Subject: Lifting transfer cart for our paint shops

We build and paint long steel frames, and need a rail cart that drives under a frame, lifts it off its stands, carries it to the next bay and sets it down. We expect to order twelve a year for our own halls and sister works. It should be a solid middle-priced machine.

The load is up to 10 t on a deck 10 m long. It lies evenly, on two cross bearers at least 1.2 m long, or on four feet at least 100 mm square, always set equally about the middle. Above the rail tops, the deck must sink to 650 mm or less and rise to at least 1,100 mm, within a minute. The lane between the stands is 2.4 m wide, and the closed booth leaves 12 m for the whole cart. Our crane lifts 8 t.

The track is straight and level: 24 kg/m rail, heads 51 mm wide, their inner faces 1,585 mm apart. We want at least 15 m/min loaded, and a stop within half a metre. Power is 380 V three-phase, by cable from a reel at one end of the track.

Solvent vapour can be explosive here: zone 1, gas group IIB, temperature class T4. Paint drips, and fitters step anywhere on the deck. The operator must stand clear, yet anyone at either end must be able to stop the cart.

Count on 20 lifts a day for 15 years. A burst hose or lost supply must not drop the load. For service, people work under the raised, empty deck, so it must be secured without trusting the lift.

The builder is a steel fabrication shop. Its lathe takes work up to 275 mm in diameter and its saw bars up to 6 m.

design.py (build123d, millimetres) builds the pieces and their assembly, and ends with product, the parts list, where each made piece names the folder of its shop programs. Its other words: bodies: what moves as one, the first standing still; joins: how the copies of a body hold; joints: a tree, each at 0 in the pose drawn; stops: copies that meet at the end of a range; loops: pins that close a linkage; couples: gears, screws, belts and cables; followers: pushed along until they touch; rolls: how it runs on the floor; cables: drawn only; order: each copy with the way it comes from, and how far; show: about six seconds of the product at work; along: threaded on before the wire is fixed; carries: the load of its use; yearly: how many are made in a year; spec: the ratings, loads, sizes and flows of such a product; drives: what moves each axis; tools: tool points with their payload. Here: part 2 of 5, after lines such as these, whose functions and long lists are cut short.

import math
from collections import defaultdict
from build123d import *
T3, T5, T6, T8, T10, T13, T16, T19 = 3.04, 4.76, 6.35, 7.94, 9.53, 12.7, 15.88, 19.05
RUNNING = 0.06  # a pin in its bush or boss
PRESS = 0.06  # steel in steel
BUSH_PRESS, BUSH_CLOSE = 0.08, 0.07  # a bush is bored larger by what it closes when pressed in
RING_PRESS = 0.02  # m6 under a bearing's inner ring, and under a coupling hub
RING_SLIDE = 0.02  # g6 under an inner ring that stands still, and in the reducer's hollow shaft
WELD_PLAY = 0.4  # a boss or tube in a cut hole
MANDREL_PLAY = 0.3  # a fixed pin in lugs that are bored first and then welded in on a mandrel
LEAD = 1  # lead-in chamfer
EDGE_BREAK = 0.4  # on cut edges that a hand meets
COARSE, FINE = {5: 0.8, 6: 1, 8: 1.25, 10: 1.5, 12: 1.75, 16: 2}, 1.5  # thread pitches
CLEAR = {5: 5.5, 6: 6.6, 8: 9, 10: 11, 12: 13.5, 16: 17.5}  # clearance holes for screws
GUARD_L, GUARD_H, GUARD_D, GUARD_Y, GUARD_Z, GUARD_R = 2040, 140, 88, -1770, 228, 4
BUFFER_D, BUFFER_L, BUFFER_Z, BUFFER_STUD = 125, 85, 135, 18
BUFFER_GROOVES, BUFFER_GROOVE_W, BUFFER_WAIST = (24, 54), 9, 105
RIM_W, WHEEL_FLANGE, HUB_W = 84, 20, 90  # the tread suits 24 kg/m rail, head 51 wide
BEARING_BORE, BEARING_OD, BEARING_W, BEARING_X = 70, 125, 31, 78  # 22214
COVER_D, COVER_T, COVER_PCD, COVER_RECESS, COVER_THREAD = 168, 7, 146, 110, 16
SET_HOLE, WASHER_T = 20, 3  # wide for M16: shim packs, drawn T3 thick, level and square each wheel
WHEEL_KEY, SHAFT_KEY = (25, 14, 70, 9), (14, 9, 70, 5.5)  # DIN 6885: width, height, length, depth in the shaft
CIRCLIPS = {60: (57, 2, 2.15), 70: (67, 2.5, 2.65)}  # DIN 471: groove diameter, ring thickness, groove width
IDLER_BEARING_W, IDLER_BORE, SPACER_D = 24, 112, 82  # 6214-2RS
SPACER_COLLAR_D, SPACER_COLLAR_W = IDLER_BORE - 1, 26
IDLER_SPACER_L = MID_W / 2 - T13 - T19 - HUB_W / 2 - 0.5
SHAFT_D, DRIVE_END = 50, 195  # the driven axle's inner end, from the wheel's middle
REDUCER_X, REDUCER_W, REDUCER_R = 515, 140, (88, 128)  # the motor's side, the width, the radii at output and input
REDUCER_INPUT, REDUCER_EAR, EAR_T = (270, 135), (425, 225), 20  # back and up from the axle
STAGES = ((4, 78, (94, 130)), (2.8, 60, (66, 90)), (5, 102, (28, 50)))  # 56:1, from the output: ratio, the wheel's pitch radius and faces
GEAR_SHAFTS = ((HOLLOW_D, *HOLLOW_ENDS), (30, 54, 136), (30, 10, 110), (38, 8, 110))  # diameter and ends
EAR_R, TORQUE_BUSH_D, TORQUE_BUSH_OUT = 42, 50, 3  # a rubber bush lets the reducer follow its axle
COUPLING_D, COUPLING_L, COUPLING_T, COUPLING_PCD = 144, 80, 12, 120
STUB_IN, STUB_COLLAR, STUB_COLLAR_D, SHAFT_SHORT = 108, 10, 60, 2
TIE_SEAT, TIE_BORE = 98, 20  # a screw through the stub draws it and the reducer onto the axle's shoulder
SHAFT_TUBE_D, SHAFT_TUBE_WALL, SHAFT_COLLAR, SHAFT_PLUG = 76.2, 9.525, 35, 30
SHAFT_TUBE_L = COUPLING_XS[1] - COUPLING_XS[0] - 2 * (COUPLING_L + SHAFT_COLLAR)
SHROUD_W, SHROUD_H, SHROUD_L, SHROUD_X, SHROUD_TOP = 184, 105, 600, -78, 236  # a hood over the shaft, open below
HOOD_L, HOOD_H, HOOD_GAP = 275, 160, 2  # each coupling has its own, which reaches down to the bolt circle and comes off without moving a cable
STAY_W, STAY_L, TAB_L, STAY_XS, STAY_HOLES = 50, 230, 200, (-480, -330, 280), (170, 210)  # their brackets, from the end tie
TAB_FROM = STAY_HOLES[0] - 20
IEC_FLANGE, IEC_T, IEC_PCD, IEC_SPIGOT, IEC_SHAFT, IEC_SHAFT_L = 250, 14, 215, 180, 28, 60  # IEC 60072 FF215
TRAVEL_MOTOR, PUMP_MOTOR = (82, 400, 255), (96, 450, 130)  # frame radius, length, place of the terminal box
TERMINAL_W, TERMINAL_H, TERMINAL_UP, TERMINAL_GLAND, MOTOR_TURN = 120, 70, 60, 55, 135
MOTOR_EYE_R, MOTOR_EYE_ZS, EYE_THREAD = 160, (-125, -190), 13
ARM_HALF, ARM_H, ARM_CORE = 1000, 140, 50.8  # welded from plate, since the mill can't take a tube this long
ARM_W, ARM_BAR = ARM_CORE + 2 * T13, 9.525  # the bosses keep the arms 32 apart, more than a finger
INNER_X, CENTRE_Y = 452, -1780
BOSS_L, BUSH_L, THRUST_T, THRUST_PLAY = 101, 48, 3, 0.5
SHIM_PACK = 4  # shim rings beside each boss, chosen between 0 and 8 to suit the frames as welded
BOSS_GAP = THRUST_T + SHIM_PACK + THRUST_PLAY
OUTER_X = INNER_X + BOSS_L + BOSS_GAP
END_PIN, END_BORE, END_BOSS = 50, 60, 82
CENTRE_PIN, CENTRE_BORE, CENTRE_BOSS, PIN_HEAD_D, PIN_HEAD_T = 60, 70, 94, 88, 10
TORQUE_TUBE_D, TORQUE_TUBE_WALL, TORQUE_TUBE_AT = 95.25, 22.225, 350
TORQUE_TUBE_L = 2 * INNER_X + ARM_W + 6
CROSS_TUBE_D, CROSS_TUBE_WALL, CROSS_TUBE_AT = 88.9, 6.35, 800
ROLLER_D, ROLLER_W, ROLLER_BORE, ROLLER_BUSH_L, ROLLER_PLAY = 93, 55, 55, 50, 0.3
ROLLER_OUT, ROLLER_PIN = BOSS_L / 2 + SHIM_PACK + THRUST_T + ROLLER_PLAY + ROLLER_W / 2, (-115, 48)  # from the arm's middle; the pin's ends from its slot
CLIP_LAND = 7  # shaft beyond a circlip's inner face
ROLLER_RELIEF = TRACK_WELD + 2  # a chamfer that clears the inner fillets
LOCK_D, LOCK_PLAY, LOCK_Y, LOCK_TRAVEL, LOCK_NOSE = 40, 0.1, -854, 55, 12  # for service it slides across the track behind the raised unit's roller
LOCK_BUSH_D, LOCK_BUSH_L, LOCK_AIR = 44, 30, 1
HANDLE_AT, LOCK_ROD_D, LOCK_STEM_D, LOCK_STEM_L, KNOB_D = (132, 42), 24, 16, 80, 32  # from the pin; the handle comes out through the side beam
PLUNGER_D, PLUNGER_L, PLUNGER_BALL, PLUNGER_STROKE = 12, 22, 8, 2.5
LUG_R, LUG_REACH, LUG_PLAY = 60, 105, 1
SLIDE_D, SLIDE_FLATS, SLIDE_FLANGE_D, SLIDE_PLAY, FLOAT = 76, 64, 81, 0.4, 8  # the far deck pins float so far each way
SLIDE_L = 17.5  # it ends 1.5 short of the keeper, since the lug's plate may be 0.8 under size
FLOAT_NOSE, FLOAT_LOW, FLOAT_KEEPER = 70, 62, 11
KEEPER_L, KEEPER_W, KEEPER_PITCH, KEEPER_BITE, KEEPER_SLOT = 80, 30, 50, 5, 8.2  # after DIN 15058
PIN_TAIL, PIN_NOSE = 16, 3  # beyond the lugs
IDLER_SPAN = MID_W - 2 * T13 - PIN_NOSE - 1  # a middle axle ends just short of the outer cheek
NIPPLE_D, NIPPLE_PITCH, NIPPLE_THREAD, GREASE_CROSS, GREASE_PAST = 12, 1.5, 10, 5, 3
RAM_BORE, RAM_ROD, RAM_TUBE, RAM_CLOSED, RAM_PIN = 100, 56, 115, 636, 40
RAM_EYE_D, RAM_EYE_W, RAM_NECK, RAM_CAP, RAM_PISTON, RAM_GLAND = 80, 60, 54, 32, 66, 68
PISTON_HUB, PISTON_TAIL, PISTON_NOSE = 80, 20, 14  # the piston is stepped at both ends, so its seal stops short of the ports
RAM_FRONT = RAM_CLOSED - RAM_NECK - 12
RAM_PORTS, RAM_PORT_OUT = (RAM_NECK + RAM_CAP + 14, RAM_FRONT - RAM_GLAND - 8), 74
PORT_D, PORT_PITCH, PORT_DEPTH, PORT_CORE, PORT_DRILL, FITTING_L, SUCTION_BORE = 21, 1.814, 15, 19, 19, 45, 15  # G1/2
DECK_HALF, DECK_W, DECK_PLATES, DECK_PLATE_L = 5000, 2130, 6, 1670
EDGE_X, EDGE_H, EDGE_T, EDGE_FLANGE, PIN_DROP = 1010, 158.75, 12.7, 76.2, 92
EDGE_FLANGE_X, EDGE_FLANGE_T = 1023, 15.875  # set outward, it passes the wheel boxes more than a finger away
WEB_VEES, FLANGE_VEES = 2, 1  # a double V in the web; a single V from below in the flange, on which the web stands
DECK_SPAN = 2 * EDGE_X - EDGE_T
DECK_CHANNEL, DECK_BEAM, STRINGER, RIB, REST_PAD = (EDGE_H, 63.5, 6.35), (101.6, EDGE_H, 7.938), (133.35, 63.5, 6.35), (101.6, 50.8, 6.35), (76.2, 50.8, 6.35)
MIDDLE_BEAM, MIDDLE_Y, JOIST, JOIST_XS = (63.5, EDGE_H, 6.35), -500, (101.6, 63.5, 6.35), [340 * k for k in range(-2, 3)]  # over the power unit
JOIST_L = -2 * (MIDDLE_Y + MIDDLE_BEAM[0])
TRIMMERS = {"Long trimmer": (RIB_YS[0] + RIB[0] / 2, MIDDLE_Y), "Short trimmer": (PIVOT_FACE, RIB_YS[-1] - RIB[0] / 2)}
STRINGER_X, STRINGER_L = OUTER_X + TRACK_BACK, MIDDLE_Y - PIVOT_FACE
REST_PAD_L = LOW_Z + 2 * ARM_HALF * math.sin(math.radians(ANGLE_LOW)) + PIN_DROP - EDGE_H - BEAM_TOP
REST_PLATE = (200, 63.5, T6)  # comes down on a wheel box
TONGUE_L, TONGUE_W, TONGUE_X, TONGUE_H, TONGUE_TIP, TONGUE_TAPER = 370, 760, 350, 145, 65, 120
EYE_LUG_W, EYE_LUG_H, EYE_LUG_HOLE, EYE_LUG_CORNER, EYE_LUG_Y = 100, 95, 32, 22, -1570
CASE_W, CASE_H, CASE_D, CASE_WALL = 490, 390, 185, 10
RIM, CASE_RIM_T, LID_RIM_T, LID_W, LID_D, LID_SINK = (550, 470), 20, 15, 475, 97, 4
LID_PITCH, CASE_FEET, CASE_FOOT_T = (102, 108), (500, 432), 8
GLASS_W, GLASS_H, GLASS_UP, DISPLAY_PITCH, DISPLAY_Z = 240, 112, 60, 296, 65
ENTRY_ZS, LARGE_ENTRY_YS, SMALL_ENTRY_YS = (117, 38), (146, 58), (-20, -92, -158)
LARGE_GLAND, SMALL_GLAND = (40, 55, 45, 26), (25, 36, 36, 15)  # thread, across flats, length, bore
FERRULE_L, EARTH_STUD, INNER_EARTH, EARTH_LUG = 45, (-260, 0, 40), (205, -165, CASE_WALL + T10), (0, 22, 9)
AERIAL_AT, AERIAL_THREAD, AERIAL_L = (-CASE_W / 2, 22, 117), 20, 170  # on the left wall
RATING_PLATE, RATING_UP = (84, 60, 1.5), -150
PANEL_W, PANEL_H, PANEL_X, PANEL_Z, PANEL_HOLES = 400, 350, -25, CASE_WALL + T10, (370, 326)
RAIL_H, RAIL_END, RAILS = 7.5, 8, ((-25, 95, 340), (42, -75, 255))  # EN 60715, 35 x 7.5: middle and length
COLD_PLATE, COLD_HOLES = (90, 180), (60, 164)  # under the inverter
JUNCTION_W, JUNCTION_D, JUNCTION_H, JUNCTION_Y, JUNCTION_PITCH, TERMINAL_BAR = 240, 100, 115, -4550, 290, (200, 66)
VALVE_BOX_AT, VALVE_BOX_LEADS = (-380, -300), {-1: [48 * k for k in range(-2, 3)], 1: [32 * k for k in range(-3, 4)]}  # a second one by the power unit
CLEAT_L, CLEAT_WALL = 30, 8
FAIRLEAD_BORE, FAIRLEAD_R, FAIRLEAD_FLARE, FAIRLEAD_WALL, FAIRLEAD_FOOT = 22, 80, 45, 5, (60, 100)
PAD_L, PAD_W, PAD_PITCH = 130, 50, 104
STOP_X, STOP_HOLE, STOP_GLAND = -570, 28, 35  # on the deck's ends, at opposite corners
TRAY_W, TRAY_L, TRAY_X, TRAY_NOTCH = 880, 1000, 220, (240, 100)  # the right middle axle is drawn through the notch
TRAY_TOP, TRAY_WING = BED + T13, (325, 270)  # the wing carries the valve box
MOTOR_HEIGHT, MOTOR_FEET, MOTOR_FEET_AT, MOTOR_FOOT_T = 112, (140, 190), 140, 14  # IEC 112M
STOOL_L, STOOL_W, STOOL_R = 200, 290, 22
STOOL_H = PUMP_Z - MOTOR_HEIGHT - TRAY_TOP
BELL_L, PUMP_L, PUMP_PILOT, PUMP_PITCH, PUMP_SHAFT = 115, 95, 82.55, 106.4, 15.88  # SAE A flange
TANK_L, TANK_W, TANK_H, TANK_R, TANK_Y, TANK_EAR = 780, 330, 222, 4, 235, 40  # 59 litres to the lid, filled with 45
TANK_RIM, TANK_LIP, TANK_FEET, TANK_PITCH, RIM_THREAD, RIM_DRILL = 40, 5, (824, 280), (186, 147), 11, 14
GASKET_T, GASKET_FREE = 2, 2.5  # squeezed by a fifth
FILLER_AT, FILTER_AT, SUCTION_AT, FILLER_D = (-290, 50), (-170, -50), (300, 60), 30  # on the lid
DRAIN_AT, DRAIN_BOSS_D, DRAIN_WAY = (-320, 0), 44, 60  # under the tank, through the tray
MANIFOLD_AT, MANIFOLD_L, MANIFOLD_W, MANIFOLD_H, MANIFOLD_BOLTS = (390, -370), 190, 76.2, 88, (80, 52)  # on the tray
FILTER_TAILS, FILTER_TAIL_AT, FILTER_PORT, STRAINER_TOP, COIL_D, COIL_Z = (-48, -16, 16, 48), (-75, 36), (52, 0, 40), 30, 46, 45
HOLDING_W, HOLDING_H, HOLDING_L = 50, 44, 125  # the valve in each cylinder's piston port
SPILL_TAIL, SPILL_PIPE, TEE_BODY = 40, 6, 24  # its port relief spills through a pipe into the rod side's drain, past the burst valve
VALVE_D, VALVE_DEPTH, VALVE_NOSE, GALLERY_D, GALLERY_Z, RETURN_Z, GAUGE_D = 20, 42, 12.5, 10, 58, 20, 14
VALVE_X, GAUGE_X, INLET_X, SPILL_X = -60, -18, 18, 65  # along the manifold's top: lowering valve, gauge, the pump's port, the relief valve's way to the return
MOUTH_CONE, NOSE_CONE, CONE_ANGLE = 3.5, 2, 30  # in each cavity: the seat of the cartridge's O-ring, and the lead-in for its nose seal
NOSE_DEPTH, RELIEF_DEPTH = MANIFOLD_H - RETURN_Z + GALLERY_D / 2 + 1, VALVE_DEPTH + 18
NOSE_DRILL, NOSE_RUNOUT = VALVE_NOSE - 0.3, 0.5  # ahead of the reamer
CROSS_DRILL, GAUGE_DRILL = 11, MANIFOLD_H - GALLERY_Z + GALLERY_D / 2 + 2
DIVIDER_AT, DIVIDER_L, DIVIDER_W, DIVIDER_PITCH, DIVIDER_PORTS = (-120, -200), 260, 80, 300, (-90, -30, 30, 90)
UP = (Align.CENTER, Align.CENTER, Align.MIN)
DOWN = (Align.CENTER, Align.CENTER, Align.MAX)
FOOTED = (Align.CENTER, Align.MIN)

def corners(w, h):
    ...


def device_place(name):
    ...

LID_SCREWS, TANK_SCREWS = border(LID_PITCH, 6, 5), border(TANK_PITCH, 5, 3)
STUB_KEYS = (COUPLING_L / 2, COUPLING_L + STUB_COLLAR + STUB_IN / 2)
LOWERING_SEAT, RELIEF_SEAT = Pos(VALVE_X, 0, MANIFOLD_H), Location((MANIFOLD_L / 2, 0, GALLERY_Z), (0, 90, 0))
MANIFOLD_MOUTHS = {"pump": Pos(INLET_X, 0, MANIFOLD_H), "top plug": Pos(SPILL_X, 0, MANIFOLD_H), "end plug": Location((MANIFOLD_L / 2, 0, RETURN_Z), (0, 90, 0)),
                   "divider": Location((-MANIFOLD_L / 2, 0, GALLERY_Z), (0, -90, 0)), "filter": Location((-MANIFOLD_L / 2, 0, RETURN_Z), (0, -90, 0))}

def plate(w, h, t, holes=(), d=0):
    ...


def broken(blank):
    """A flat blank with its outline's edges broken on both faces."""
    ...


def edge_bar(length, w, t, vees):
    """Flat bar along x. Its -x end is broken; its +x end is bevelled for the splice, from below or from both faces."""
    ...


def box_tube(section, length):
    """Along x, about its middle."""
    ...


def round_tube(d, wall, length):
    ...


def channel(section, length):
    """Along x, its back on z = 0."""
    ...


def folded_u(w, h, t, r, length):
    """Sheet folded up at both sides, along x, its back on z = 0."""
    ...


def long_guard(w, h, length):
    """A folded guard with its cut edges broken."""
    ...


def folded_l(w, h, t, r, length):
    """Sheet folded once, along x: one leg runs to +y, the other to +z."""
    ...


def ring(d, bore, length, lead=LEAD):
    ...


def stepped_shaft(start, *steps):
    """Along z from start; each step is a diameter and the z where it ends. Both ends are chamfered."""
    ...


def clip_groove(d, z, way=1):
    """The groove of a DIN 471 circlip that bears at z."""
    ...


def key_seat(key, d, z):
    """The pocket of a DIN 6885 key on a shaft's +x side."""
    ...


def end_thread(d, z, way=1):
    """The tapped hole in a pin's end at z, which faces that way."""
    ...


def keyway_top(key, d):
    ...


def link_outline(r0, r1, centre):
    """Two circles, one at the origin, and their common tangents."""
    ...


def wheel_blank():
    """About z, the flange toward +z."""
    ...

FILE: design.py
def make_idler_wheel():
    with BuildPart() as part:
        add(wheel_blank())
        Cylinder(COVER_D / 2, HUB_W)
        chamfer([part.edges().sort_by(Axis.Z)[k] for k in (0, -1)], EDGE_BREAK)
        Hole(IDLER_BORE / 2)
        with Locations((0, 0, HUB_W / 2), (0, 0, -HUB_W / 2)):
            Hole((BEARING_OD - RING_PRESS) / 2, IDLER_BEARING_W)  # N7
        rims = part.edges().filter_by(GeomType.CIRCLE).group_by(Axis.Z)
        chamfer([rims[k].sort_by(SortBy.RADIUS)[0] for k in (0, -1)], LEAD)
    return part.part


def keeper_slot(d):
    with BuildPart() as part:
        with Locations((0, d / 2 - KEEPER_BITE, 0)):
            Box(d, d, KEEPER_SLOT, align=(Align.CENTER, Align.MIN, Align.MAX))
    return part.part


def kept_pin(d, span, grease=True, play=RUNNING):
    """Through lugs from z = 0 to span; the keeper's slot lies just below z = 0, on the +y side."""
    with BuildPart() as part:
        add(stepped_shaft(-PIN_TAIL, (d - play, span + PIN_NOSE)))
        add(keeper_slot(d), mode=Mode.SUBTRACT)
        if grease:
            add(grease_way(span + PIN_NOSE, span / 2, d), mode=Mode.SUBTRACT)
    return part.part


def grease_way(mouth, outlet, d):
    """From a nipple at z = mouth down the axis, and out toward +y at z = outlet."""
    with BuildPart() as part:
        with Locations((0, 0, mouth)):
            Cylinder(NIPPLE_D / 2, NIPPLE_THREAD, align=DOWN)
            Cylinder((NIPPLE_D - NIPPLE_PITCH) / 2, mouth - outlet + GREASE_PAST, align=DOWN)
        with Locations(Location((0, 0, outlet), (-90, 0, 0))):
            Cylinder(GREASE_CROSS / 2, d, align=UP)
    return part.part


def make_idler_axle():
    """Its end is tapped for a puller."""
    with BuildPart() as part:
        add(kept_pin(BEARING_BORE, IDLER_SPAN, grease=False, play=RING_SLIDE))
        add(end_thread(12, -PIN_TAIL, -1), mode=Mode.SUBTRACT)
    return part.part


def make_idler_spacer():
    return ring(SPACER_D, BEARING_BORE + 0.2, IDLER_SPACER_L, LEAD / 2)


def make_bearing_spacer():
    """With the axle out, its collar lies in the hub 0.5 off centre; the chamfers pick up 1.5."""
    length = HUB_W - 2 * IDLER_BEARING_W
    with BuildPart() as part:
        add(ring(SPACER_D, BEARING_BORE + 0.2, length, LEAD / 2))
        with Locations((0, 0, (length - SPACER_COLLAR_W) / 2)):
            add(ring(SPACER_COLLAR_D, SPACER_D - 4, SPACER_COLLAR_W, LEAD / 2))
    return part.part


def make_stub_shaft():
    """From the coupling's face at z = 0 into the reducer."""
    collar = COUPLING_L + STUB_COLLAR
    with BuildPart() as part:
        add(stepped_shaft(SHAFT_SHORT, (SHAFT_D + RING_PRESS, COUPLING_L), (STUB_COLLAR_D, collar), (SHAFT_D - RING_SLIDE, collar + STUB_IN)))
        Hole(CLEAR[12] / 2)
        Cylinder(TIE_BORE / 2, TIE_SEAT, align=UP, mode=Mode.SUBTRACT)
        for z in STUB_KEYS:
            add(key_seat(SHAFT_KEY, SHAFT_D, z), mode=Mode.SUBTRACT)
    return part.part


def make_shaft_end():
    collar = COUPLING_L + SHAFT_COLLAR
    with BuildPart() as part:
        add(stepped_shaft(SHAFT_SHORT, (SHAFT_D + RING_PRESS, COUPLING_L), (SHAFT_TUBE_D - 1.2, collar), (SHAFT_TUBE_D - 2 * SHAFT_TUBE_WALL - WELD_PLAY, collar + SHAFT_PLUG)))
        add(key_seat(SHAFT_KEY, SHAFT_D, COUPLING_L / 2), mode=Mode.SUBTRACT)
    return part.part


def make_shaft_tube():
    return round_tube(SHAFT_TUBE_D, SHAFT_TUBE_WALL, SHAFT_TUBE_L)


def make_shaft_guard():
    return long_guard(SHROUD_W, SHROUD_H, SHROUD_L)


def make_coupling_guard():
    return folded_u(SHROUD_W, HOOD_H, T3, GUARD_R, HOOD_L)


def make_guard_bracket():
    return plate(STAY_W, STAY_L, T13, [(0, y - STAY_L / 2) for y in STAY_HOLES], 8)


def make_guard_tab():
    return plate(STAY_W, TAB_L, T8, [(0, y - TAB_FROM - TAB_L / 2) for y in STAY_HOLES], CLEAR[8])


# ---------------------------------------------------------------- scissor units

def make_outer_arm_plate():
    with BuildPart() as part:
        with BuildSketch():
            SlotCenterToCenter(2 * ARM_HALF, ARM_H)
            Circle((CENTRE_BOSS + WELD_PLAY) / 2, mode=Mode.SUBTRACT)
            with GridLocations(2 * ARM_HALF, 0, 2, 1):
                Circle((END_BOSS + WELD_PLAY) / 2, mode=Mode.SUBTRACT)
        extrude(amount=T13)
    return broken(part.part)


def make_inner_arm_plate():
    with BuildPart() as part:
        add(make_outer_arm_plate())
        with Locations((-TORQUE_TUBE_AT, 0)):
            Hole((TORQUE_TUBE_D + WELD_PLAY) / 2)
    return part.part


def make_arm_bar():
    return plate(2 * ARM_HALF, ARM_CORE, ARM_BAR)


def make_end_boss():
    return ring(END_BOSS, END_BORE, BOSS_L)


def make_roller_boss():
    with BuildPart() as part:
        add(ring(END_BOSS, END_PIN, BOSS_L))
        with Locations(Location((0, END_BOSS / 2, BOSS_L / 2), (-90, 0, 0))):
            Hole(8 / 2, END_BOSS / 2)  # M8 for the pin's set screw
    return part.part


def make_centre_boss():
    return ring(CENTRE_BOSS, CENTRE_BORE, BOSS_L)


def make_pin_boss():
    return ring(CENTRE_BOSS, CENTRE_PIN, BOSS_L)


def make_torque_tube():
    return round_tube(TORQUE_TUBE_D, TORQUE_TUBE_WALL, TORQUE_TUBE_L)


def make_tube_plug():
    with BuildPart() as part:
        Cylinder((TORQUE_TUBE_D - WELD_PLAY) / 2 - TORQUE_TUBE_WALL, T8, align=UP)
    return part.part


def make_inner_cross_tube():
    return round_tube(CROSS_TUBE_D, CROSS_TUBE_WALL, 2 * INNER_X - ARM_W)


def make_outer_cross_tube():
    return round_tube(CROSS_TUBE_D, CROSS_TUBE_WALL, 2 * OUTER_X - ARM_W)


def make_end_bush():
    return ring(END_BORE + BUSH_PRESS, END_PIN + BUSH_CLOSE, BUSH_L)


def make_centre_bush():
    return ring(CENTRE_BORE + BUSH_PRESS, CENTRE_PIN + BUSH_CLOSE, BUSH_L)


def make_slide_bush():
    """Its flange lies below z = 0, against the lug's inner face, and is faced to suit like a shim pack."""
    with BuildPart() as part:
        add(stepped_shaft(-SHIM_PACK, (SLIDE_FLANGE_D, 0), (SLIDE_D, SLIDE_L)))
        Hole((END_PIN + MANDREL_PLAY) / 2)
        chamfer(part.edges(Select.LAST).filter_by(GeomType.CIRCLE), LEAD)
        with GridLocations(0, SLIDE_FLATS + SLIDE_D, 1, 2):
            Box(SLIDE_D, SLIDE_D, T19, align=UP, mode=Mode.SUBTRACT)
    return part.part


def make_thrust_washer():
    return ring(PIN_HEAD_D, CENTRE_PIN + 0.3, THRUST_T, 0)


CENTRE_CLIP, CENTRE_OUTLET = 2 * (BOSS_L + BOSS_GAP), 1.5 * BOSS_L + BOSS_GAP  # from under the centre pin's head
PIVOT_SPAN, RAM_SPAN = BOSS_L + 2 * (SHIM_PACK + THRUST_PLAY + T19), RAM_EYE_W + 2 * (LUG_PLAY + T19)


def make_centre_pin():
    """Pressed into the outer arm up to its head; the inner arm turns on the journal. It has no shoulder where it bends most."""
    with BuildPart() as part:
        add(stepped_shaft(-PIN_HEAD_T, (PIN_HEAD_D, 0), (CENTRE_PIN + PRESS, BOSS_L), (CENTRE_PIN - RUNNING, CENTRE_CLIP + CLIP_LAND)))
        add(clip_groove(CENTRE_PIN, CENTRE_CLIP), mode=Mode.SUBTRACT)
        add(grease_way(CENTRE_CLIP + CLIP_LAND, CENTRE_OUTLET, CENTRE_PIN), mode=Mode.SUBTRACT)
    return part.part


def make_pivot_pin():
    return kept_pin(END_PIN, PIVOT_SPAN)


def make_cylinder_pin():
    return kept_pin(RAM_PIN, RAM_SPAN)


def keeper(out):
    """Its origin lies between the screws, which stand out further from the pin by so much."""
    with BuildPart() as part:
        with BuildSketch():
            with Locations((0, -out / 2)):
                RectangleRounded(KEEPER_L, KEEPER_W + out, 3)
            with GridLocations(KEEPER_PITCH, 0, 2, 1):
                Circle(CLEAR[10] / 2, mode=Mode.SUBTRACT)
        extrude(amount=T8)
    return part.part


def make_keeper():
    return keeper(0)


def make_float_keeper():
    return keeper(FLOAT_KEEPER)


def make_roller_pin():
    """Pushed through the boss into the roller, which already lies in its track; a set screw bears in its slot, and its end is tapped for a puller."""
    with BuildPart() as part:
        add(stepped_shaft(ROLLER_PIN[0], (END_PIN - RUNNING, ROLLER_PIN[1])))
        add([keeper_slot(END_PIN), end_thread(12, ROLLER_PIN[1])], mode=Mode.SUBTRACT)
    return part.part


def make_roller():
    """Its face on z = 0 runs beside the track's back."""
    with BuildPart() as part:
        add(ring(ROLLER_D, ROLLER_BORE, ROLLER_W, 0))
        rims = part.edges().filter_by(GeomType.CIRCLE).group_by(Axis.Z)
        chamfer([*rims[-1], rims[0].sort_by(SortBy.RADIUS)[0]], LEAD)
        chamfer(part.edges().filter_by(GeomType.CIRCLE).group_by(Axis.Z)[0].sort_by(SortBy.RADIUS)[-1], ROLLER_RELIEF)
    return part.part


# ---------------------------------------------------------------- deck

def make_deck_plate():
    return broken(plate(DECK_W, DECK_PLATE_L, T10))


def make_edge_web():
    return edge_bar(DECK_HALF, EDGE_H, EDGE_T, WEB_VEES)  # two lengths a side, since the saw takes 6 m


def make_edge_flange():
    return edge_bar(DECK_HALF, EDGE_FLANGE, EDGE_FLANGE_T, FLANGE_VEES)


def make_deck_end():
    with BuildPart() as part:
        add(plate(DECK_SPAN, EDGE_H, T10, [(STOP_X, 0)], STOP_HOLE))
        with Locations((STOP_X, 0)), GridLocations(PAD_PITCH, 0, 2, 1):
            Hole(8 / 2)  # M8 for the stop station
    return part.part


def make_end_flange():
    return plate(2 * EDGE_FLANGE_X - EDGE_FLANGE, EDGE_FLANGE, EDGE_FLANGE_T)


def make_deck_channel():
    return channel(DECK_CHANNEL, DECK_SPAN)


def make_deck_beam():
    return box_tube(DECK_BEAM, DECK_SPAN)


def make_middle_beam():
    return box_tube(MIDDLE_BEAM, DECK_SPAN)


def make_joist():
    return box_tube(JOIST, JOIST_L)


def make_stringer():
    return channel(STRINGER, STRINGER_L)


def make_short_rib():
    return box_tube(RIB, 2 * STRINGER_X)


def make_long_rib():
    return box_tube(RIB, DECK_SPAN)


def trimmer(start, end):
    return box_tube(RIB, end - start)


def make_long_trimmer():
    return trimmer(*TRIMMERS["Long trimmer"])


def make_short_trimmer():
    return trimmer(*TRIMMERS["Short trimmer"])


def make_rest_pad():
    return box_tube(REST_PAD, REST_PAD_L)


def make_rest_plate():
    return plate(*REST_PLATE)


def make_tongue_plate():
    return broken(plate(TONGUE_W, TONGUE_L, T10))


def make_tongue_cheek():
    with BuildPart() as part:
        with BuildSketch():
            Polygon((0, 0), (-TONGUE_L, 0), (-TONGUE_L, -TONGUE_TIP), (TONGUE_TAPER - TONGUE_L, -TONGUE_H), (0, -TONGUE_H), align=None)
        extrude(amount=T13)
    return broken(part.part)


def make_lifting_lug():
    with BuildPart() as part:
        with BuildSketch() as outline:
            Rectangle(EYE_LUG_W, EYE_LUG_H)
            chamfer(outline.vertices().group_by(Axis.Y)[0], EYE_LUG_CORNER)
            Circle(EYE_LUG_HOLE / 2, mode=Mode.SUBTRACT)
        extrude(amount=T19)
    return part.part


# ---------------------------------------------------------------- power unit and control panel

TRAY_HOLES = [(x, TANK_Y + y) for x, y in corners(*TANK_FEET)] + [(DIVIDER_AT[0] - TRAY_X, DIVIDER_AT[1] + i * DIVIDER_PITCH / 2) for i in (-1, 1)]
TRAY_SCREWS = ([(MANIFOLD_AT[0] - TRAY_X + x, MANIFOLD_AT[1] + y) for x, y in corners(*MANIFOLD_BOLTS)]
               + [(VALVE_BOX_AT[0] - TRAY_X + i * JUNCTION_PITCH / 2, VALVE_BOX_AT[1]) for i in (-1, 1)])
RAIL_HOLES = [(x - PANEL_X + i * (length / 2 - RAIL_END), y) for x, y, length in RAILS for i in (-1, 1)]
INVERTER_AT = device_place("Travel inverter").position
INVERTER_HOLES = [(INVERTER_AT.X - PANEL_X + x, INVERTER_AT.Y + y) for x, y in corners(*COLD_HOLES)]


def make_pump_tray():
    with BuildPart() as part:
        with BuildSketch():
            Rectangle(TRAY_W, TRAY_L)
            with Locations((-TRAY_W / 2, -TRAY_L / 2)):
                Rectangle(*TRAY_WING, align=(Align.MAX, Align.MIN))
            with Locations((TRAY_W / 2, 0)):
                RectangleRounded(2 * TRAY_NOTCH[0], TRAY_NOTCH[1], 10, mode=Mode.SUBTRACT)
            with Locations((DRAIN_AT[0], TANK_Y + DRAIN_AT[1])):
                Circle(DRAIN_WAY / 2, mode=Mode.SUBTRACT)
        extrude(amount=T13)
        with Locations(*TRAY_HOLES):
            Hole(10 / 2)  # M10
        with Locations(*TRAY_SCREWS):
            Hole(8 / 2)  # M8
    return broken(part.part)


def make_motor_stool():
    with BuildPart() as part:
        add(folded_u(STOOL_W, STOOL_H, T13, STOOL_R, STOOL_L))
        with Locations(*corners(*MOTOR_FEET)):
            Hole(10 / 2)  # M10
    return part.part


def make_tank_floor():
    with BuildPart() as part:
        add(plate(TANK_L + 2 * TANK_EAR, TANK_W + 2 * TANK_LIP, T5, corners(*TANK_FEET), CLEAR[10]))
        with Locations(DRAIN_AT):
            Hole(PORT_CORE / 2)
    return part.part


def make_drain_boss():
    return ring(DRAIN_BOSS_D, PORT_D, T16, 0)  # G1/2


def make_tank_wall():
    return folded_l(TANK_L - T3, TANK_W, T3, TANK_R, TANK_H)


def tank_frame(t, holes=()):
    with BuildPart() as part:
        add(plate(TANK_L + 2 * TANK_LIP, TANK_W + 2 * TANK_LIP, t, holes, CLEAR[8]))
        with BuildSketch():
            RectangleRounded(TANK_L + 2 * (TANK_LIP - TANK_RIM), TANK_W + 2 * (TANK_LIP - TANK_RIM), 10)
        extrude(amount=t, mode=Mode.SUBTRACT)
    return part.part


def make_tank_rim():
    with BuildPart() as part:
        add(tank_frame(T19))
        with Locations((0, 0, T19)), Locations(*TANK_SCREWS):
            Hole(8 / 2, RIM_THREAD)  # M8, blind, so that no oil creeps past the gasket
            Hole(6.8 / 2, RIM_DRILL)
    return part.part


def make_tank_gasket():
    return tank_frame(GASKET_FREE, TANK_SCREWS)


def make_tank_lid():
    with BuildPart() as part:
        add(plate(TANK_L + 2 * TANK_LIP, TANK_W + 2 * TANK_LIP, T10, TANK_SCREWS, 10))
        with Locations(FILLER_AT, FILTER_AT, SUCTION_AT):
            Hole(FILLER_D / 2)  # M30 x 2
    return part.part


def make_manifold():
    """The upper gallery holds the pump's pressure and feeds the divider; the lower one leads to the return filter.

    The relief valve lies in line with the upper gallery, which bears on its nose; its side spills down a plugged drilling into the lower one.
    The lowering valve, a poppet, takes the load at its side and drains through its nose.
    """
    with BuildPart() as part:
        add(plate(MANIFOLD_L, MANIFOLD_W, MANIFOLD_H, corners(*MANIFOLD_BOLTS), CLEAR[8]))
        with Locations(*MANIFOLD_MOUTHS.values()):
            Hole(PORT_D / 2, PORT_DEPTH)  # G1/2
            Hole(PORT_CORE / 2, PORT_DRILL)
        for mouth, d, depth in (("divider", GALLERY_D, MANIFOLD_L), ("filter", GALLERY_D, MANIFOLD_L), ("pump", CROSS_DRILL, GAUGE_DRILL), ("top plug", CROSS_DRILL, NOSE_DEPTH)):
            with Locations(MANIFOLD_MOUTHS[mouth]):
                Hole(d / 2, depth)
        with Locations((GAUGE_X, 0, MANIFOLD_H)):
            Hole(GAUGE_D / 2, PORT_DEPTH)  # M14 x 1.5
            Hole((GAUGE_D - FINE) / 2, GAUGE_DRILL)
        for seat, depth in ((LOWERING_SEAT, NOSE_DEPTH), (RELIEF_SEAT, RELIEF_DEPTH)):
            with Locations(seat):
                Hole(NOSE_DRILL / 2, depth + NOSE_RUNOUT)
                Hole(VALVE_NOSE / 2, depth)  # reamed H8
        with Locations(LOWERING_SEAT, RELIEF_SEAT):  # two-way cartridge cavities, after ISO 7789
            Hole(VALVE_D / 2, PORT_DEPTH)  # M20 x 1.5
            Hole((VALVE_D - FINE) / 2, VALVE_DEPTH)
            for d, depth, cone in ((VALVE_D, 0, MOUTH_CONE), (VALVE_NOSE, VALVE_DEPTH, NOSE_CONE)):
                with Locations((0, 0, -depth)):
                    Cone(d / 2, d / 2 + cone * math.tan(math.radians(CONE_ANGLE)), cone, align=DOWN, mode=Mode.SUBTRACT)
    return part.part

def make_heat_bridge():
    """Fills the gap behind the panel: the inverter's heat goes through it into the box's back and the mounting plate."""
    return plate(*COLD_PLATE, T10, corners(*COLD_HOLES), 5)


def make_control_panel():
    with BuildPart() as part:
        add(plate(PANEL_W, PANEL_H, T6, corners(*PANEL_HOLES) + INVERTER_HOLES, CLEAR[5]))
        with Locations(*RAIL_HOLES):
            Hole(5 / 2)  # M5
    return part.part


# ---------------------------------------------------------------- bought parts

HEXAGONS = {8: (13, 5.3, 6.8), 10: (16, 6.4, 8.4), 12: (18, 7.5, 10.8), 16: (24, 10, 14.8)}  # across flats, head, nut
SHIM_RINGS = {50: 62, 60: 75}  # DIN 988: bore and outside


def hexagon(flats, height, z=0):
    with BuildPart() as part:
        with BuildSketch(Plane.XY.offset(z)):
            RegularPolygon(flats / 2, 6, major_radius=False)
        extrude(amount=height)
    return part.part


def rod(d, z0, z1):
    return Solid.make_cylinder(d / 2, z1 - z0, Plane.XY.offset(z0))


def make_bolt(d, length):
    with BuildPart() as part:
        add(hexagon(*HEXAGONS[d][:2]))
        Cylinder(d / 2, length, align=DOWN)
    return part.part


def make_cap_screw(d, length):
    head, socket = {5: (8.5, 4), 8: (13, 6), 10: (16, 8), 12: (18, 10)}[d]
    with BuildPart() as part:
        Cylinder(head / 2, d, align=UP)
        Cylinder(d / 2, length, align=DOWN)
        add(hexagon(socket, d, 0.45 * d), mode=Mode.SUBTRACT)
    return part.part


def make_set_screw(d, length):
    with BuildPart() as part:
        Cylinder(d / 2, length, align=DOWN)
        chamfer(part.edges().sort_by(Axis.Z)[0], 0.6)
        add(hexagon(d / 2, d / 2, -d / 2), mode=Mode.SUBTRACT)
    return part.part


def make_nut(d):
    """With a nylon insert."""
    flats, _, height = HEXAGONS[d]
    with BuildPart() as part:
        add([hexagon(flats, height), rod(0.9 * flats, height, height + 0.3 * d)])
        Hole(d / 2)
    return part.part


def make_washer():
    return ring(30, 17, WASHER_T, 0)


def make_eye_bolt():
    with BuildPart() as part:
        with Locations(Location((0, 0, 19), (90, 0, 0))):
            Torus(14, 4)
        add([rod(20, 0, 6), rod(8, -EYE_THREAD, 0)])
    return part.part


def make_torque_bush():
    """Rubber bonded between two steel sleeves; the inner one is the longer."""
    with BuildPart() as part:
        add([stepped_shaft(0, (TORQUE_BUSH_D, EAR_T)), rod(28, -TORQUE_BUSH_OUT, EAR_T + TORQUE_BUSH_OUT)])
        Hole(16.3 / 2)
    return part.part


def make_circlip(d):
    floor, t, _ = CIRCLIPS[d]
    with BuildPart() as part:
        with BuildSketch():
            with Locations((0, 1)):
                Circle(floor / 2 + d / 12)
            with Locations((0, -floor / 2 - 3)), GridLocations(12, 0, 2, 1):
                Circle(4)
                Circle(1.25, mode=Mode.SUBTRACT)
            Circle(floor / 2, mode=Mode.SUBTRACT)
            Rectangle(6, d, align=(Align.CENTER, Align.MAX), mode=Mode.SUBTRACT)
        extrude(amount=t)
    return part.part


def make_key(key):
    w, h, length, _ = key
    with BuildPart() as part:
        with BuildSketch():
            SlotOverall(length, w)
        extrude(amount=h)
        chamfer(part.edges().filter_by(Plane.XY), 0.5)
    return part.part


def bearing_race(width, play):
    """The inner ring with its rolling elements."""
    with BuildPart() as part:
        Cylinder(BEARING_BORE / 2 + 8 + 120 * play, width)
        Cylinder(BEARING_OD / 2 - 7 + play, width - 6 + 2 * play)
    return part.part


def make_inner_ring(width):
    with BuildPart() as part:
        add(bearing_race(width, 0))
        Hole(BEARING_BORE / 2)
        chamfer(part.edges(Select.LAST).filter_by(GeomType.CIRCLE), 1.5)
    return part.part


def make_outer_ring(width):
    with BuildPart() as part:
        Cylinder(BEARING_OD / 2, width)
        chamfer(part.edges().filter_by(GeomType.CIRCLE), 1.5)
        add(bearing_race(width, 0.05), mode=Mode.SUBTRACT)
    return part.part


def make_seal(size):
    shaft, d, width = size
    with BuildPart() as part:
        add(ring(d, shaft, width, 0))
        add(ring(d - 5, shaft + 5, width - 3, 0), mode=Mode.SUBTRACT)
    return part.part


def make_roller_bush():
    return ring(ROLLER_BORE, END_PIN, ROLLER_BUSH_L, 0.5)


def make_lock_bush():
    return ring(LOCK_BUSH_D, LOCK_D, LOCK_BUSH_L, 0.5)


def make_support_washer():
    return ring(62, END_PIN, THRUST_T, 0)


def make_shim_pack(bore):
    """Several shim rings, drawn as one"""
    return ring(SHIM_RINGS[bore], bore, SHIM_PACK, 0)


def make_ball_knob():
    with BuildPart() as part:
        with Locations((0, 0, 0.42 * KNOB_D)):
            Sphere(KNOB_D / 2)
        split(bisect_by=Plane.XY)
        add(rod(8, -14, 0))
    return part.part


def make_plunger_body():
    """Its nose lies on z = 0; the rolled-in lip keeps the ball."""
    with BuildPart() as part:
        add(stepped_shaft(-PLUNGER_L, (PLUNGER_D, 0)))
        add([rod(PLUNGER_BALL - 0.2, -0.5, 0), rod(PLUNGER_BALL + 0.1, -14, -0.5)], mode=Mode.SUBTRACT)
        with Locations((0, 0, -PLUNGER_L)):
            Box(2 * PLUNGER_D, 2, 2.5, align=UP, mode=Mode.SUBTRACT)
    return part.part


def make_plunger_ball():
    with BuildPart() as part:
        with Locations((0, 0, PLUNGER_STROKE - PLUNGER_BALL / 2)):
            Sphere(PLUNGER_BALL / 2)
    return part.part


def make_grease_nipple():
    with BuildPart() as part:
        add([rod(NIPPLE_D, -7, 0), hexagon(14, 4), rod(5, 4, 9)])
        with Locations((0, 0, 9.5)):
            Sphere(3.25)
    return part.part


def make_buffer():
    with BuildPart() as part:
        Cylinder(BUFFER_D / 2, BUFFER_L, align=UP)
        with Locations(*[(0, 0, z) for z in BUFFER_GROOVES]):
            add(ring(BUFFER_D + 2, BUFFER_WAIST, BUFFER_GROOVE_W, 0), mode=Mode.SUBTRACT)
        fillet(part.edges().filter_by(GeomType.CIRCLE).filter_by_position(Axis.Z, 1, BUFFER_L).group_by(SortBy.RADIUS)[-1], 4)
        add([rod(BUFFER_D + 8, 0, 8), rod(16, -BUFFER_STUD, 0)])
    return part.part


def flanged_hub(*steps):
    """From the flange's face."""
    with BuildPart() as part:
        add(stepped_shaft(0, (COUPLING_D, COUPLING_T), *steps))
        Hole(SHAFT_D / 2)
        chamfer(part.edges(Select.LAST).filter_by(GeomType.CIRCLE), LEAD)
        Box(keyway_top(SHAFT_KEY, SHAFT_D), SHAFT_KEY[0], COUPLING_L, align=(Align.MIN, Align.CENTER, Align.MIN), mode=Mode.SUBTRACT)
        with PolarLocations(COUPLING_PCD / 2, 4, 45):
            Hole(CLEAR[10] / 2)
    return part.part


def make_coupling_half():
    """The flexing half, one at each end of the floating shaft: a crowned hub in its sleeve, drawn as one"""
    return flanged_hub((92, 50), (74, COUPLING_L))


def make_rigid_coupling_half():
    """One solid piece on a shaft that has bearings; it carries the flexing half's sleeve, and so centres the floating shaft."""
    return flanged_hub((84, COUPLING_L))


def gear_axis(k):
    """The reducer's shafts lie in a row from the output to the input."""
    centres = [r + r / ratio for ratio, r, _ in STAGES]
    return Vector(REDUCER_INPUT) * (sum(centres[:k]) / sum(centres))


def make_gear_shaft(k, play=0):
    """A shaft of the reducer with its wheel and pinion at their pitch circles; with play, the room that it turns in."""
    d, z0, z1 = GEAR_SHAFTS[k]
    gears = [(r, faces) for _, r, faces in STAGES[k:k + 1]] + [(r / ratio, faces) for ratio, r, faces in STAGES[:k][-1:]]
    with BuildPart() as part:
        add([rod(d + play, z0 - play, z1 + play), *[rod(2 * r + 40 * play, low - play, high + play) for r, (low, high) in gears]])
    return part.part


def make_reducer_case():
    """The output lies on z; the motor bolts to the face z = 0."""
    with BuildPart() as part:
        extrude(link_outline(*REDUCER_R, REDUCER_INPUT), REDUCER_W, dir=(0, 0, 1))
        chamfer(part.edges().filter_by(Axis.Z, reverse=True), 2)
        with Locations((*REDUCER_EAR, REDUCER_W - EAR_T)):
            add(torque_ear())
        with Locations(REDUCER_EAR):
            Hole(TORQUE_BUSH_D / 2)
        for k in range(len(GEAR_SHAFTS)):
            with Locations(gear_axis(k)):
                add(make_gear_shaft(k, 0.1), mode=Mode.SUBTRACT)
        with Locations(REDUCER_INPUT):
            add([rod(IEC_SPIGOT, 0, 5), rod(45, 5, 10)], mode=Mode.SUBTRACT)
            with PolarLocations(IEC_PCD / 2, 4):
                Hole(12 / 2, 24)
    return part.part


def torque_ear():
    with BuildPart() as part:
        extrude(link_outline(EAR_R, 90, (REDUCER_INPUT[0] - REDUCER_EAR[0], REDUCER_INPUT[1] - REDUCER_EAR[1])), EAR_T, dir=(0, 0, 1))
    return part.part


def make_reducer_output():
    with BuildPart() as part:
        add(make_gear_shaft(0))
        Hole(SHAFT_D / 2)
        Box(keyway_top(SHAFT_KEY, SHAFT_D), SHAFT_KEY[0], 4 * REDUCER_W, align=(Align.MIN, Align.CENTER, Align.CENTER), mode=Mode.SUBTRACT)
    return part.part


KEY_REACH = 0.6
HUB_SCREW = Location((27.5, 0, 40), (0, 90, 0))  # the pump coupling's set screw, over the motor's key


def keyed_shaft(d, z0, z1):
    """A motor's or pump's shaft end with the key that comes with it."""
    with BuildPart() as part:
        add(rod(d, z0, z1))
        with Locations((0, 0, z0)):
            Box(KEY_REACH * d, 0.29 * d, z1 - z0, align=(Align.MIN, Align.CENTER, Align.MIN))
    return part.part


def make_reducer_input():
    with BuildPart() as part:
        add(make_gear_shaft(3))
        add(keyed_shaft(IEC_SHAFT, 0, IEC_SHAFT_L + 2), mode=Mode.SUBTRACT)
    return part.part


def motor_frame(size):
    """A flameproof motor below its flange at z = 0; the terminal box stands on the +x side, its gland toward the fan."""
    r, length, box_at = size
    cowl = 95
    with BuildPart() as part:
        add(rod(2 * r + 22, -length, cowl - length))
        fillet(part.edges().sort_by(Axis.Z)[0], 22)
        with BuildSketch(Plane.XY.offset(-length)):  # the fan's grille
            with PolarLocations(r / 2, 12):
                SlotOverall(r / 2, 8)
        extrude(amount=4, mode=Mode.SUBTRACT)
        add([rod(2 * r, cowl - length, -IEC_T), rod(IEC_FLANGE, -IEC_T, 0), rod(IEC_SPIGOT, 0, 4)])
        with BuildSketch(Plane.XY.offset(cowl - length)):  # cooling fins, in four banks
            for bank in range(4):
                with PolarLocations(r + 4, 5, 90 * bank - 26, 65):
                    Rectangle(16, 4)
        extrude(amount=length - cowl - 60)
        with Locations(Location((r - 10, 0, -box_at), (0, 90, 0))):
            Cylinder(36, TERMINAL_UP - TERMINAL_H / 2 + 12, align=UP)
        with Locations((r + TERMINAL_UP, 0, -box_at)):
            add(terminal_box())
        with PolarLocations(IEC_PCD / 2, 4, 45):
            Hole(14.5 / 2, IEC_T)
        add(motor_core(size, 0.1), mode=Mode.SUBTRACT)
    return part.part


def terminal_box():
    with BuildPart() as part:
        Box(TERMINAL_H, TERMINAL_W, TERMINAL_W)
        fillet(part.edges().filter_by(Axis.X), 18)
        with BuildSketch(Plane.YZ.offset(TERMINAL_H / 2 - 8)):
            RectangleRounded(TERMINAL_W + 12, TERMINAL_W + 12, 20)
        extrude(amount=14)
        with Locations(Plane.YZ.offset(TERMINAL_H / 2 + 6)), GridLocations(TERMINAL_W - 20, TERMINAL_W - 20, 2, 2):
            add(hexagon(13, 5))
        add([hexagon(46, 14, -TERMINAL_W / 2 - 14), rod(44, -TERMINAL_W / 2 - TERMINAL_GLAND, -TERMINAL_W / 2)])
        add(rod(20, -TERMINAL_W, 0), mode=Mode.SUBTRACT)  # the cable's way to the terminals
    return part.part


def motor_core(size, gap):
    r, length, _ = size
    with BuildPart() as part:
        add([rod(30 + gap, 30 - length - gap, 5), rod(1.2 * r + 6 * gap, 150 - length - gap, gap - 70), rod(1.5 * r + 20 * gap, 45 - length - 10 * gap, 65 - length + 10 * gap)])
    return part.part


def make_rotor(size):
    with BuildPart() as part:
        add([motor_core(size, 0), keyed_shaft(IEC_SHAFT, 5, IEC_SHAFT_L)])
    return part.part


MOTOR_EYES = [Rot(0, 0, 90 - MOTOR_TURN) * Location((MOTOR_EYE_R, 0, z), (0, 90, 0)) for z in MOTOR_EYE_ZS]


def make_travel_motor():
    """Two bosses on top take its lifting eyes."""
    with BuildPart() as part:
        add(motor_frame(TRAVEL_MOTOR))
        with Locations(*MOTOR_EYES):
            Cone(18, 13, MOTOR_EYE_R - TRAVEL_MOTOR[0] + 5, align=DOWN)
            Hole(8 / 2, EYE_THREAD + 3)
    return part.part


def make_pump_motor():
    """Its feet lie on the +y side."""
    with BuildPart() as part:
        add(motor_frame(PUMP_MOTOR))
        with Locations(Location((0, MOTOR_HEIGHT, -MOTOR_FEET_AT), (90, 0, 0))):
            with GridLocations(MOTOR_FEET[1] - 24, 0, 2, 1):
                Box(60, MOTOR_FEET[0] + 30, MOTOR_FOOT_T, align=UP)
            with GridLocations(MOTOR_FEET[1] - 70, 0, 2, 1):
                Box(14, MOTOR_FEET[0] + 20, 45, align=UP)
            with GridLocations(MOTOR_FEET[1], MOTOR_FEET[0], 2, 2):
                Hole(12 / 2, MOTOR_FOOT_T)
    return part.part


def make_bell_housing():
    with BuildPart() as part:
        with BuildSketch(Plane.XZ):
            Polygon((IEC_SPIGOT / 2, 0), (IEC_FLANGE / 2, 0), (IEC_FLANGE / 2, 22), (92, 22), (68, BELL_L), (PUMP_PILOT / 2, BELL_L), (PUMP_PILOT / 2, BELL_L - 22),
                    (64, BELL_L - 22), (84, 8), (IEC_SPIGOT / 2, 8), align=None)
        revolve(axis=Axis.Z)
        with PolarLocations(IEC_PCD / 2, 4, 45):
            Hole(12 / 2)
        with Locations((0, 0, BELL_L)), GridLocations(0, PUMP_PITCH, 1, 2):
            Hole(10 / 2, 22)
    return part.part


def make_pump_coupling():
    with BuildPart() as part:
        add([rod(55, 25, 105), rod(65, 55, 78)])
        add([keyed_shaft(IEC_SHAFT, 0, IEC_SHAFT_L + 2), keyed_shaft(PUMP_SHAFT, 78, BELL_L)], mode=Mode.SUBTRACT)
        with Locations(HUB_SCREW):
            Hole(8 / 2, 12)
    return part.part


def make_gear_pump():
    """Its flange bears on z = 0; the ports face +x and -x."""
    with BuildPart() as part:
        Box(84, 80, PUMP_L, align=UP)
        fillet(part.edges().filter_by(Axis.Z), 14)
        with BuildSketch():
            SlotOverall(PUMP_PITCH + 28, 92, rotation=90)
        extrude(amount=12)
        add(rod(PUMP_PILOT, -6, 0))
        with GridLocations(0, PUMP_PITCH, 1, 2):
            Hole(CLEAR[10] / 2)
        with Locations(*[Location((i * 42, 0, PUMP_L / 2), (0, i * 90, 0)) for i in (-1, 1)]):
            Hole(PORT_D / 2, PORT_DEPTH)
        add([rod(20.1, -7, 80), rod(36.2, 34.9, 60.1)], mode=Mode.SUBTRACT)
    return part.part


def make_pump_shaft():
    with BuildPart() as part:
        add([keyed_shaft(PUMP_SHAFT, -35, -8), rod(20, -8, 78), rod(36, 35, 60)])
    return part.part


def ram_eye(z, way):
    """An eye about x, with its neck toward the cylinder."""
    with BuildPart() as part:
        with BuildSketch(Plane.YZ):
            with Locations((0, z + way * RAM_NECK / 2)):
                Rectangle(0.7 * RAM_EYE_D, RAM_NECK)
            with Locations((0, z)):
                Circle(RAM_EYE_D / 2)
                Circle(RAM_PIN / 2, mode=Mode.SUBTRACT)
        extrude(amount=RAM_EYE_W / 2, both=True)
    return part.part


def make_cylinder_barrel():
    """Along z from the base pin; the ports face +x."""
    with BuildPart() as part:
        add(stepped_shaft(RAM_NECK, (RAM_TUBE, RAM_FRONT - 42), (RAM_TUBE - 3, RAM_FRONT - 40), (RAM_TUBE, RAM_FRONT)))
        with Locations(*[Location((RAM_PORT_OUT, 0, z), (0, 90, 0)) for z in RAM_PORTS]):
            Cylinder(17, 24, align=DOWN)
            Hole(PORT_D / 2, PORT_DEPTH)
            Hole(GALLERY_D / 2, 30)
        add([rod(RAM_BORE, RAM_NECK + RAM_CAP, RAM_FRONT - RAM_GLAND), rod(RAM_ROD + 0.1, RAM_FRONT - RAM_GLAND, RAM_FRONT)], mode=Mode.SUBTRACT)
        add(ram_eye(0, 1))
    return part.part


def make_cylinder_rod():
    """As it lies in the closed cylinder."""
    tail = RAM_NECK + RAM_CAP
    with BuildPart() as part:
        add([rod(PISTON_HUB, tail, tail + RAM_PISTON), rod(RAM_BORE - 0.1, tail + PISTON_TAIL, tail + RAM_PISTON - PISTON_NOSE)])
        add([rod(RAM_ROD, tail, RAM_CLOSED - RAM_NECK + 2), ram_eye(RAM_CLOSED, -1)])
    return part.part


def make_port_fitting(body=10, bore=GALLERY_D):
    """A G1/2 stud with the hose's swivel nut and ferrule; a valve has a longer body."""
    with BuildPart() as part:
        add([rod(PORT_D, -12, 0), hexagon(27, body), rod(23, body, FITTING_L), hexagon(24, 10, body + 3)])
        Hole(bore / 2)
    return part.part


def spill_tail(z):
    """A compression fitting for the port relief's pipe, toward +x."""
    with BuildPart() as part:
        with Locations(Location((0, 0, z), (0, 90, 0))):
            add([rod(12, GALLERY_D / 2 + 1, SPILL_TAIL), hexagon(14, 10, SPILL_TAIL - 10)])
    return part.part


def make_drain_tee():
    with BuildPart() as part:
        add([make_port_fitting(TEE_BODY), spill_tail(TEE_BODY / 2)])
        with Locations(Location((SPILL_TAIL, 0, TEE_BODY / 2), (0, 90, 0))):
            Hole(SPILL_PIPE / 2 - 1, SPILL_TAIL)
    return part.part


def cartridge():
    with BuildPart() as part:
        add([rod(VALVE_NOSE, -VALVE_DEPTH - 14, -12), rod(VALVE_D, -12, 0), hexagon(24, 12)])
    return part.part


def make_relief_valve():
    with BuildPart() as part:
        add([cartridge(), rod(20, 12, 40), hexagon(17, 7, 40), rod(10, 47, 58)])
    return part.part


def make_lowering_valve():
    with BuildPart() as part:
        add([cartridge(), rod(16, 12, 20), stepped_shaft(20, (COIL_D, 70), (24, 78))])
    return part.part


HOLDING_PORT = Location((0, HOLDING_W / 2, HOLDING_H / 2), (-90, 0, 0))


def make_holding_valve():
    """Screwed straight into the cylinder; the hose's port faces +y, the port relief's outlet +x, and the coil's gland +z."""
    with BuildPart() as part:
        Box(HOLDING_W, HOLDING_W, HOLDING_H, align=UP)
        chamfer(part.edges().filter_by(Axis.Z), 4)
        add([rod(PORT_D, -12, 0), stepped_shaft(HOLDING_H, (24, HOLDING_H + 8), (COIL_D, HOLDING_L - 22), (18, HOLDING_L)), spill_tail(HOLDING_H / 2)])
        with Locations(HOLDING_PORT):
            Hole(PORT_D / 2, PORT_DEPTH)
    return part.part


def make_screw_plug():
    with BuildPart() as part:
        add([rod(PORT_D, -12, 0), rod(26, 0, 4)])
        add(hexagon(10, 8, -4), mode=Mode.SUBTRACT)
    return part.part


def make_pressure_gauge():
    with BuildPart() as part:
        with Locations(Location((0, 0, 52), (0, 90, 0))):
            Cylinder(63 / 2, 26)
        chamfer(part.edges().filter_by(GeomType.CIRCLE), 2)
        add([rod(GAUGE_D, -10, 0), hexagon(17, 12), rod(12, 12, 24)])
    return part.part


def make_filler_cap():
    with BuildPart() as part:
        add([rod(FILLER_D, -14, 0), stepped_shaft(0, (40, 14), (72, 46))])
    return part.part


def make_suction_strainer():
    with BuildPart() as part:
        add([rod(26, 20 - TANK_H, -14), rod(FILLER_D, -14, 0), hexagon(36, 12), rod(28, 12, STRAINER_TOP)])
        Hole(16 / 2)
    return part.part


def make_return_filter():
    """The return port faces +x; four tails for the rod-side drains face -y."""
    with BuildPart() as part:
        add([rod(26, 60 - TANK_H, -14), rod(FILLER_D, -14, 0), hexagon(41, 14), stepped_shaft(14, (84, 80))])
        with Locations((0, -36, FILTER_TAIL_AT[1])):
            Box(128, 28, 36)
        with Locations(*[Location((x, *FILTER_TAIL_AT), (90, 0, 0)) for x in FILTER_TAILS]):
            Cylinder(11, 25, align=DOWN)
        with Locations(Location(FILTER_PORT, (0, 90, 0))):
            Cylinder(17, 24, align=DOWN)
            Hole(PORT_D / 2, PORT_DEPTH)
    return part.part


def make_flow_divider():
    """Four gear sections along y; the outlets face up, the inlet +x."""
    with BuildPart() as part:
        Box(DIVIDER_W - 4, DIVIDER_L, DIVIDER_W - 2, align=UP)
        Box(DIVIDER_W, DIVIDER_PITCH + 30, 10, align=UP)
        with Locations(*[(0, y) for y in DIVIDER_PORTS]):
            Box(DIVIDER_W, 56, DIVIDER_W, align=UP)
        with Locations(*[(0, y, DIVIDER_W) for y in DIVIDER_PORTS], Location((DIVIDER_W / 2, DIVIDER_PORTS[-1], DIVIDER_W / 2), (0, 90, 0))):
            Hole(PORT_D / 2, PORT_DEPTH)
        with GridLocations(0, DIVIDER_PITCH, 1, 2):
            Hole(CLEAR[10] / 2)
    return part.part


AERIAL_SEAT = Location(AERIAL_AT, (0, -90, 0))


def make_control_case():
    """Its back lies on z = 0; the flat face of the rim is the flame path."""
    with BuildPart() as part:
        with BuildSketch():
            RectangleRounded(CASE_W, CASE_H, 10)
        extrude(amount=CASE_D)
        with BuildSketch(Plane.XY.offset(CASE_D)):
            RectangleRounded(*RIM, 6)
        extrude(amount=-CASE_RIM_T)
        with BuildSketch():
            with GridLocations(CASE_FEET[0] - 16, CASE_FEET[1] - 24, 2, 2):
                RectangleRounded(56, 60, 8)
        extrude(amount=CASE_FOOT_T)
        with Locations((0, 0, CASE_WALL)):
            Box(CASE_W - 2 * CASE_WALL, CASE_H - 2 * CASE_WALL, CASE_D, align=UP, mode=Mode.SUBTRACT)
        with Locations((PANEL_X, 0, PANEL_Z)), GridLocations(*PANEL_HOLES, 2, 2):
            Cylinder(8, PANEL_Z - CASE_WALL, align=DOWN)
            Hole(5 / 2, 10)
        with Locations(Location(EARTH_STUD, (0, 90, 0))):
            add(hexagon(17, -EARTH_STUD[0] - CASE_W / 2))  # the outer earth terminal
        with Locations(INNER_EARTH):
            Cylinder(9, T10, align=DOWN)
            Hole(6 / 2, 10)
        with Locations(AERIAL_SEAT):
            Hole(AERIAL_THREAD / 2, CASE_WALL)
        with GridLocations(*CASE_FEET, 2, 2):
            Hole(CLEAR[10] / 2, CASE_FOOT_T)
        with Locations((0, 0, CASE_D)), Locations(*LID_SCREWS):
            Hole(10 / 2, CASE_RIM_T - 3)
        for gland, ys in ((LARGE_GLAND, LARGE_ENTRY_YS), (SMALL_GLAND, SMALL_ENTRY_YS)):
            with Locations(Plane.YZ.offset(CASE_W / 2)), Locations(*[(y, z) for y in ys for z in ENTRY_ZS]):
                Hole(gland[0] / 2, CASE_WALL)
    return part.part


def make_control_cover():
    with BuildPart() as part:
        Box(LID_W, CASE_H, LID_D, align=UP)
        fillet(part.edges().group_by(Axis.Z)[-1] + part.edges().filter_by(Axis.Z), 8)
        with BuildSketch():
            RectangleRounded(*RIM, 6)
        extrude(amount=LID_RIM_T)
        Box(LID_W - 2 * CASE_WALL, CASE_H - 2 * CASE_WALL, LID_D - CASE_WALL, align=UP, mode=Mode.SUBTRACT)
        with BuildSketch(Plane.XY.offset(LID_D)):
            with Locations((0, GLASS_UP)):
                SlotOverall(GLASS_W, GLASS_H)
        extrude(amount=-CASE_WALL, mode=Mode.SUBTRACT)
        fillet(part.faces().sort_by(Axis.Z)[-1].inner_wires()[0].edges(), 3)
        with Locations((0, GLASS_UP, DISPLAY_Z)), GridLocations(DISPLAY_PITCH, 0, 2, 1):
            Cylinder(8, LID_D - CASE_WALL - DISPLAY_Z, align=UP)
            Hole(5 / 2, 12)
        with Locations((0, 0, LID_RIM_T)), Locations(*LID_SCREWS):
            CounterBoreHole(CLEAR[10] / 2, 10, LID_SINK)
    return part.part


def make_rating_plate():
    with BuildPart() as part:
        add(plate(*RATING_PLATE))
        with Locations(*corners(RATING_PLATE[0] - 10, RATING_PLATE[1] - 10)):
            Cylinder(2.5, RATING_PLATE[2] + 1, align=UP)  # rivet heads
    return part.part


def make_aerial():
    """A rubber whip on a flameproof coupler."""
    with BuildPart() as part:
        add([rod(AERIAL_THREAD, -CASE_WALL - 2, 0), hexagon(30, 14), stepped_shaft(14, (24, 45), (13, 70), (10, AERIAL_L))])
    return part.part


def make_earth_stud():
    """A collar stud, the ring lug, a serrated washer and the nut, drawn as one"""
    with BuildPart() as part:
        add([rod(6, -8, 18), hexagon(13, 6), rod(12, 6, 9), hexagon(10, 5, 9)])
        with Locations(Location(EARTH_LUG, (90, 0, 0))):
            Cylinder(3, 12, align=UP)
        with Locations((0, 0, 6)):
            Box(5, 16, 1.5, align=(Align.CENTER, Align.MIN, Align.MIN))
    return part.part


def make_cleat(d):
    """Two shells on a weld plate, screwed down on a cable that runs along y; drawn as one"""
    with BuildPart() as part:
        Box(d + 4 * CLEAT_WALL, CLEAT_L, d + 2 * CLEAT_WALL, align=UP)
        with Locations((0, 0, d + 2 * CLEAT_WALL)), GridLocations(d + 2 * CLEAT_WALL, 0, 2, 1):
            add(hexagon(10, 4))
        with Locations(Location((0, 0, d / 2 + CLEAT_WALL), (90, 0, 0))):
            Hole(d / 2)
    return part.part


def make_fairlead():
    """A bell mouth about z, on a weld plate that runs toward +y."""
    centre = (FAIRLEAD_BORE / 2 + FAIRLEAD_R, T6)
    with BuildPart() as part:
        with BuildSketch(Plane.XZ):
            with BuildLine():
                inside = CenterArc(centre, FAIRLEAD_R, 180, -FAIRLEAD_FLARE)
                outside = CenterArc(centre, FAIRLEAD_R - FAIRLEAD_WALL, 180, -FAIRLEAD_FLARE)
                Line(inside @ 0, outside @ 0)
                TangentArc(inside @ 1, outside @ 1, tangent=inside % 1)
            make_face()
        revolve(axis=Axis.Z)
        with BuildSketch():
            with Locations((0, -FAIRLEAD_FOOT[0] / 2)):
                RectangleRounded(*FAIRLEAD_FOOT, 10, align=FOOTED)
            Circle(FAIRLEAD_BORE / 2, mode=Mode.SUBTRACT)
        extrude(amount=T6)
    return part.part


def make_window_glass():
    with BuildPart() as part:
        with BuildSketch():
            SlotOverall(GLASS_W + 25, GLASS_H + 25)
        extrude(amount=-12)
    return part.part
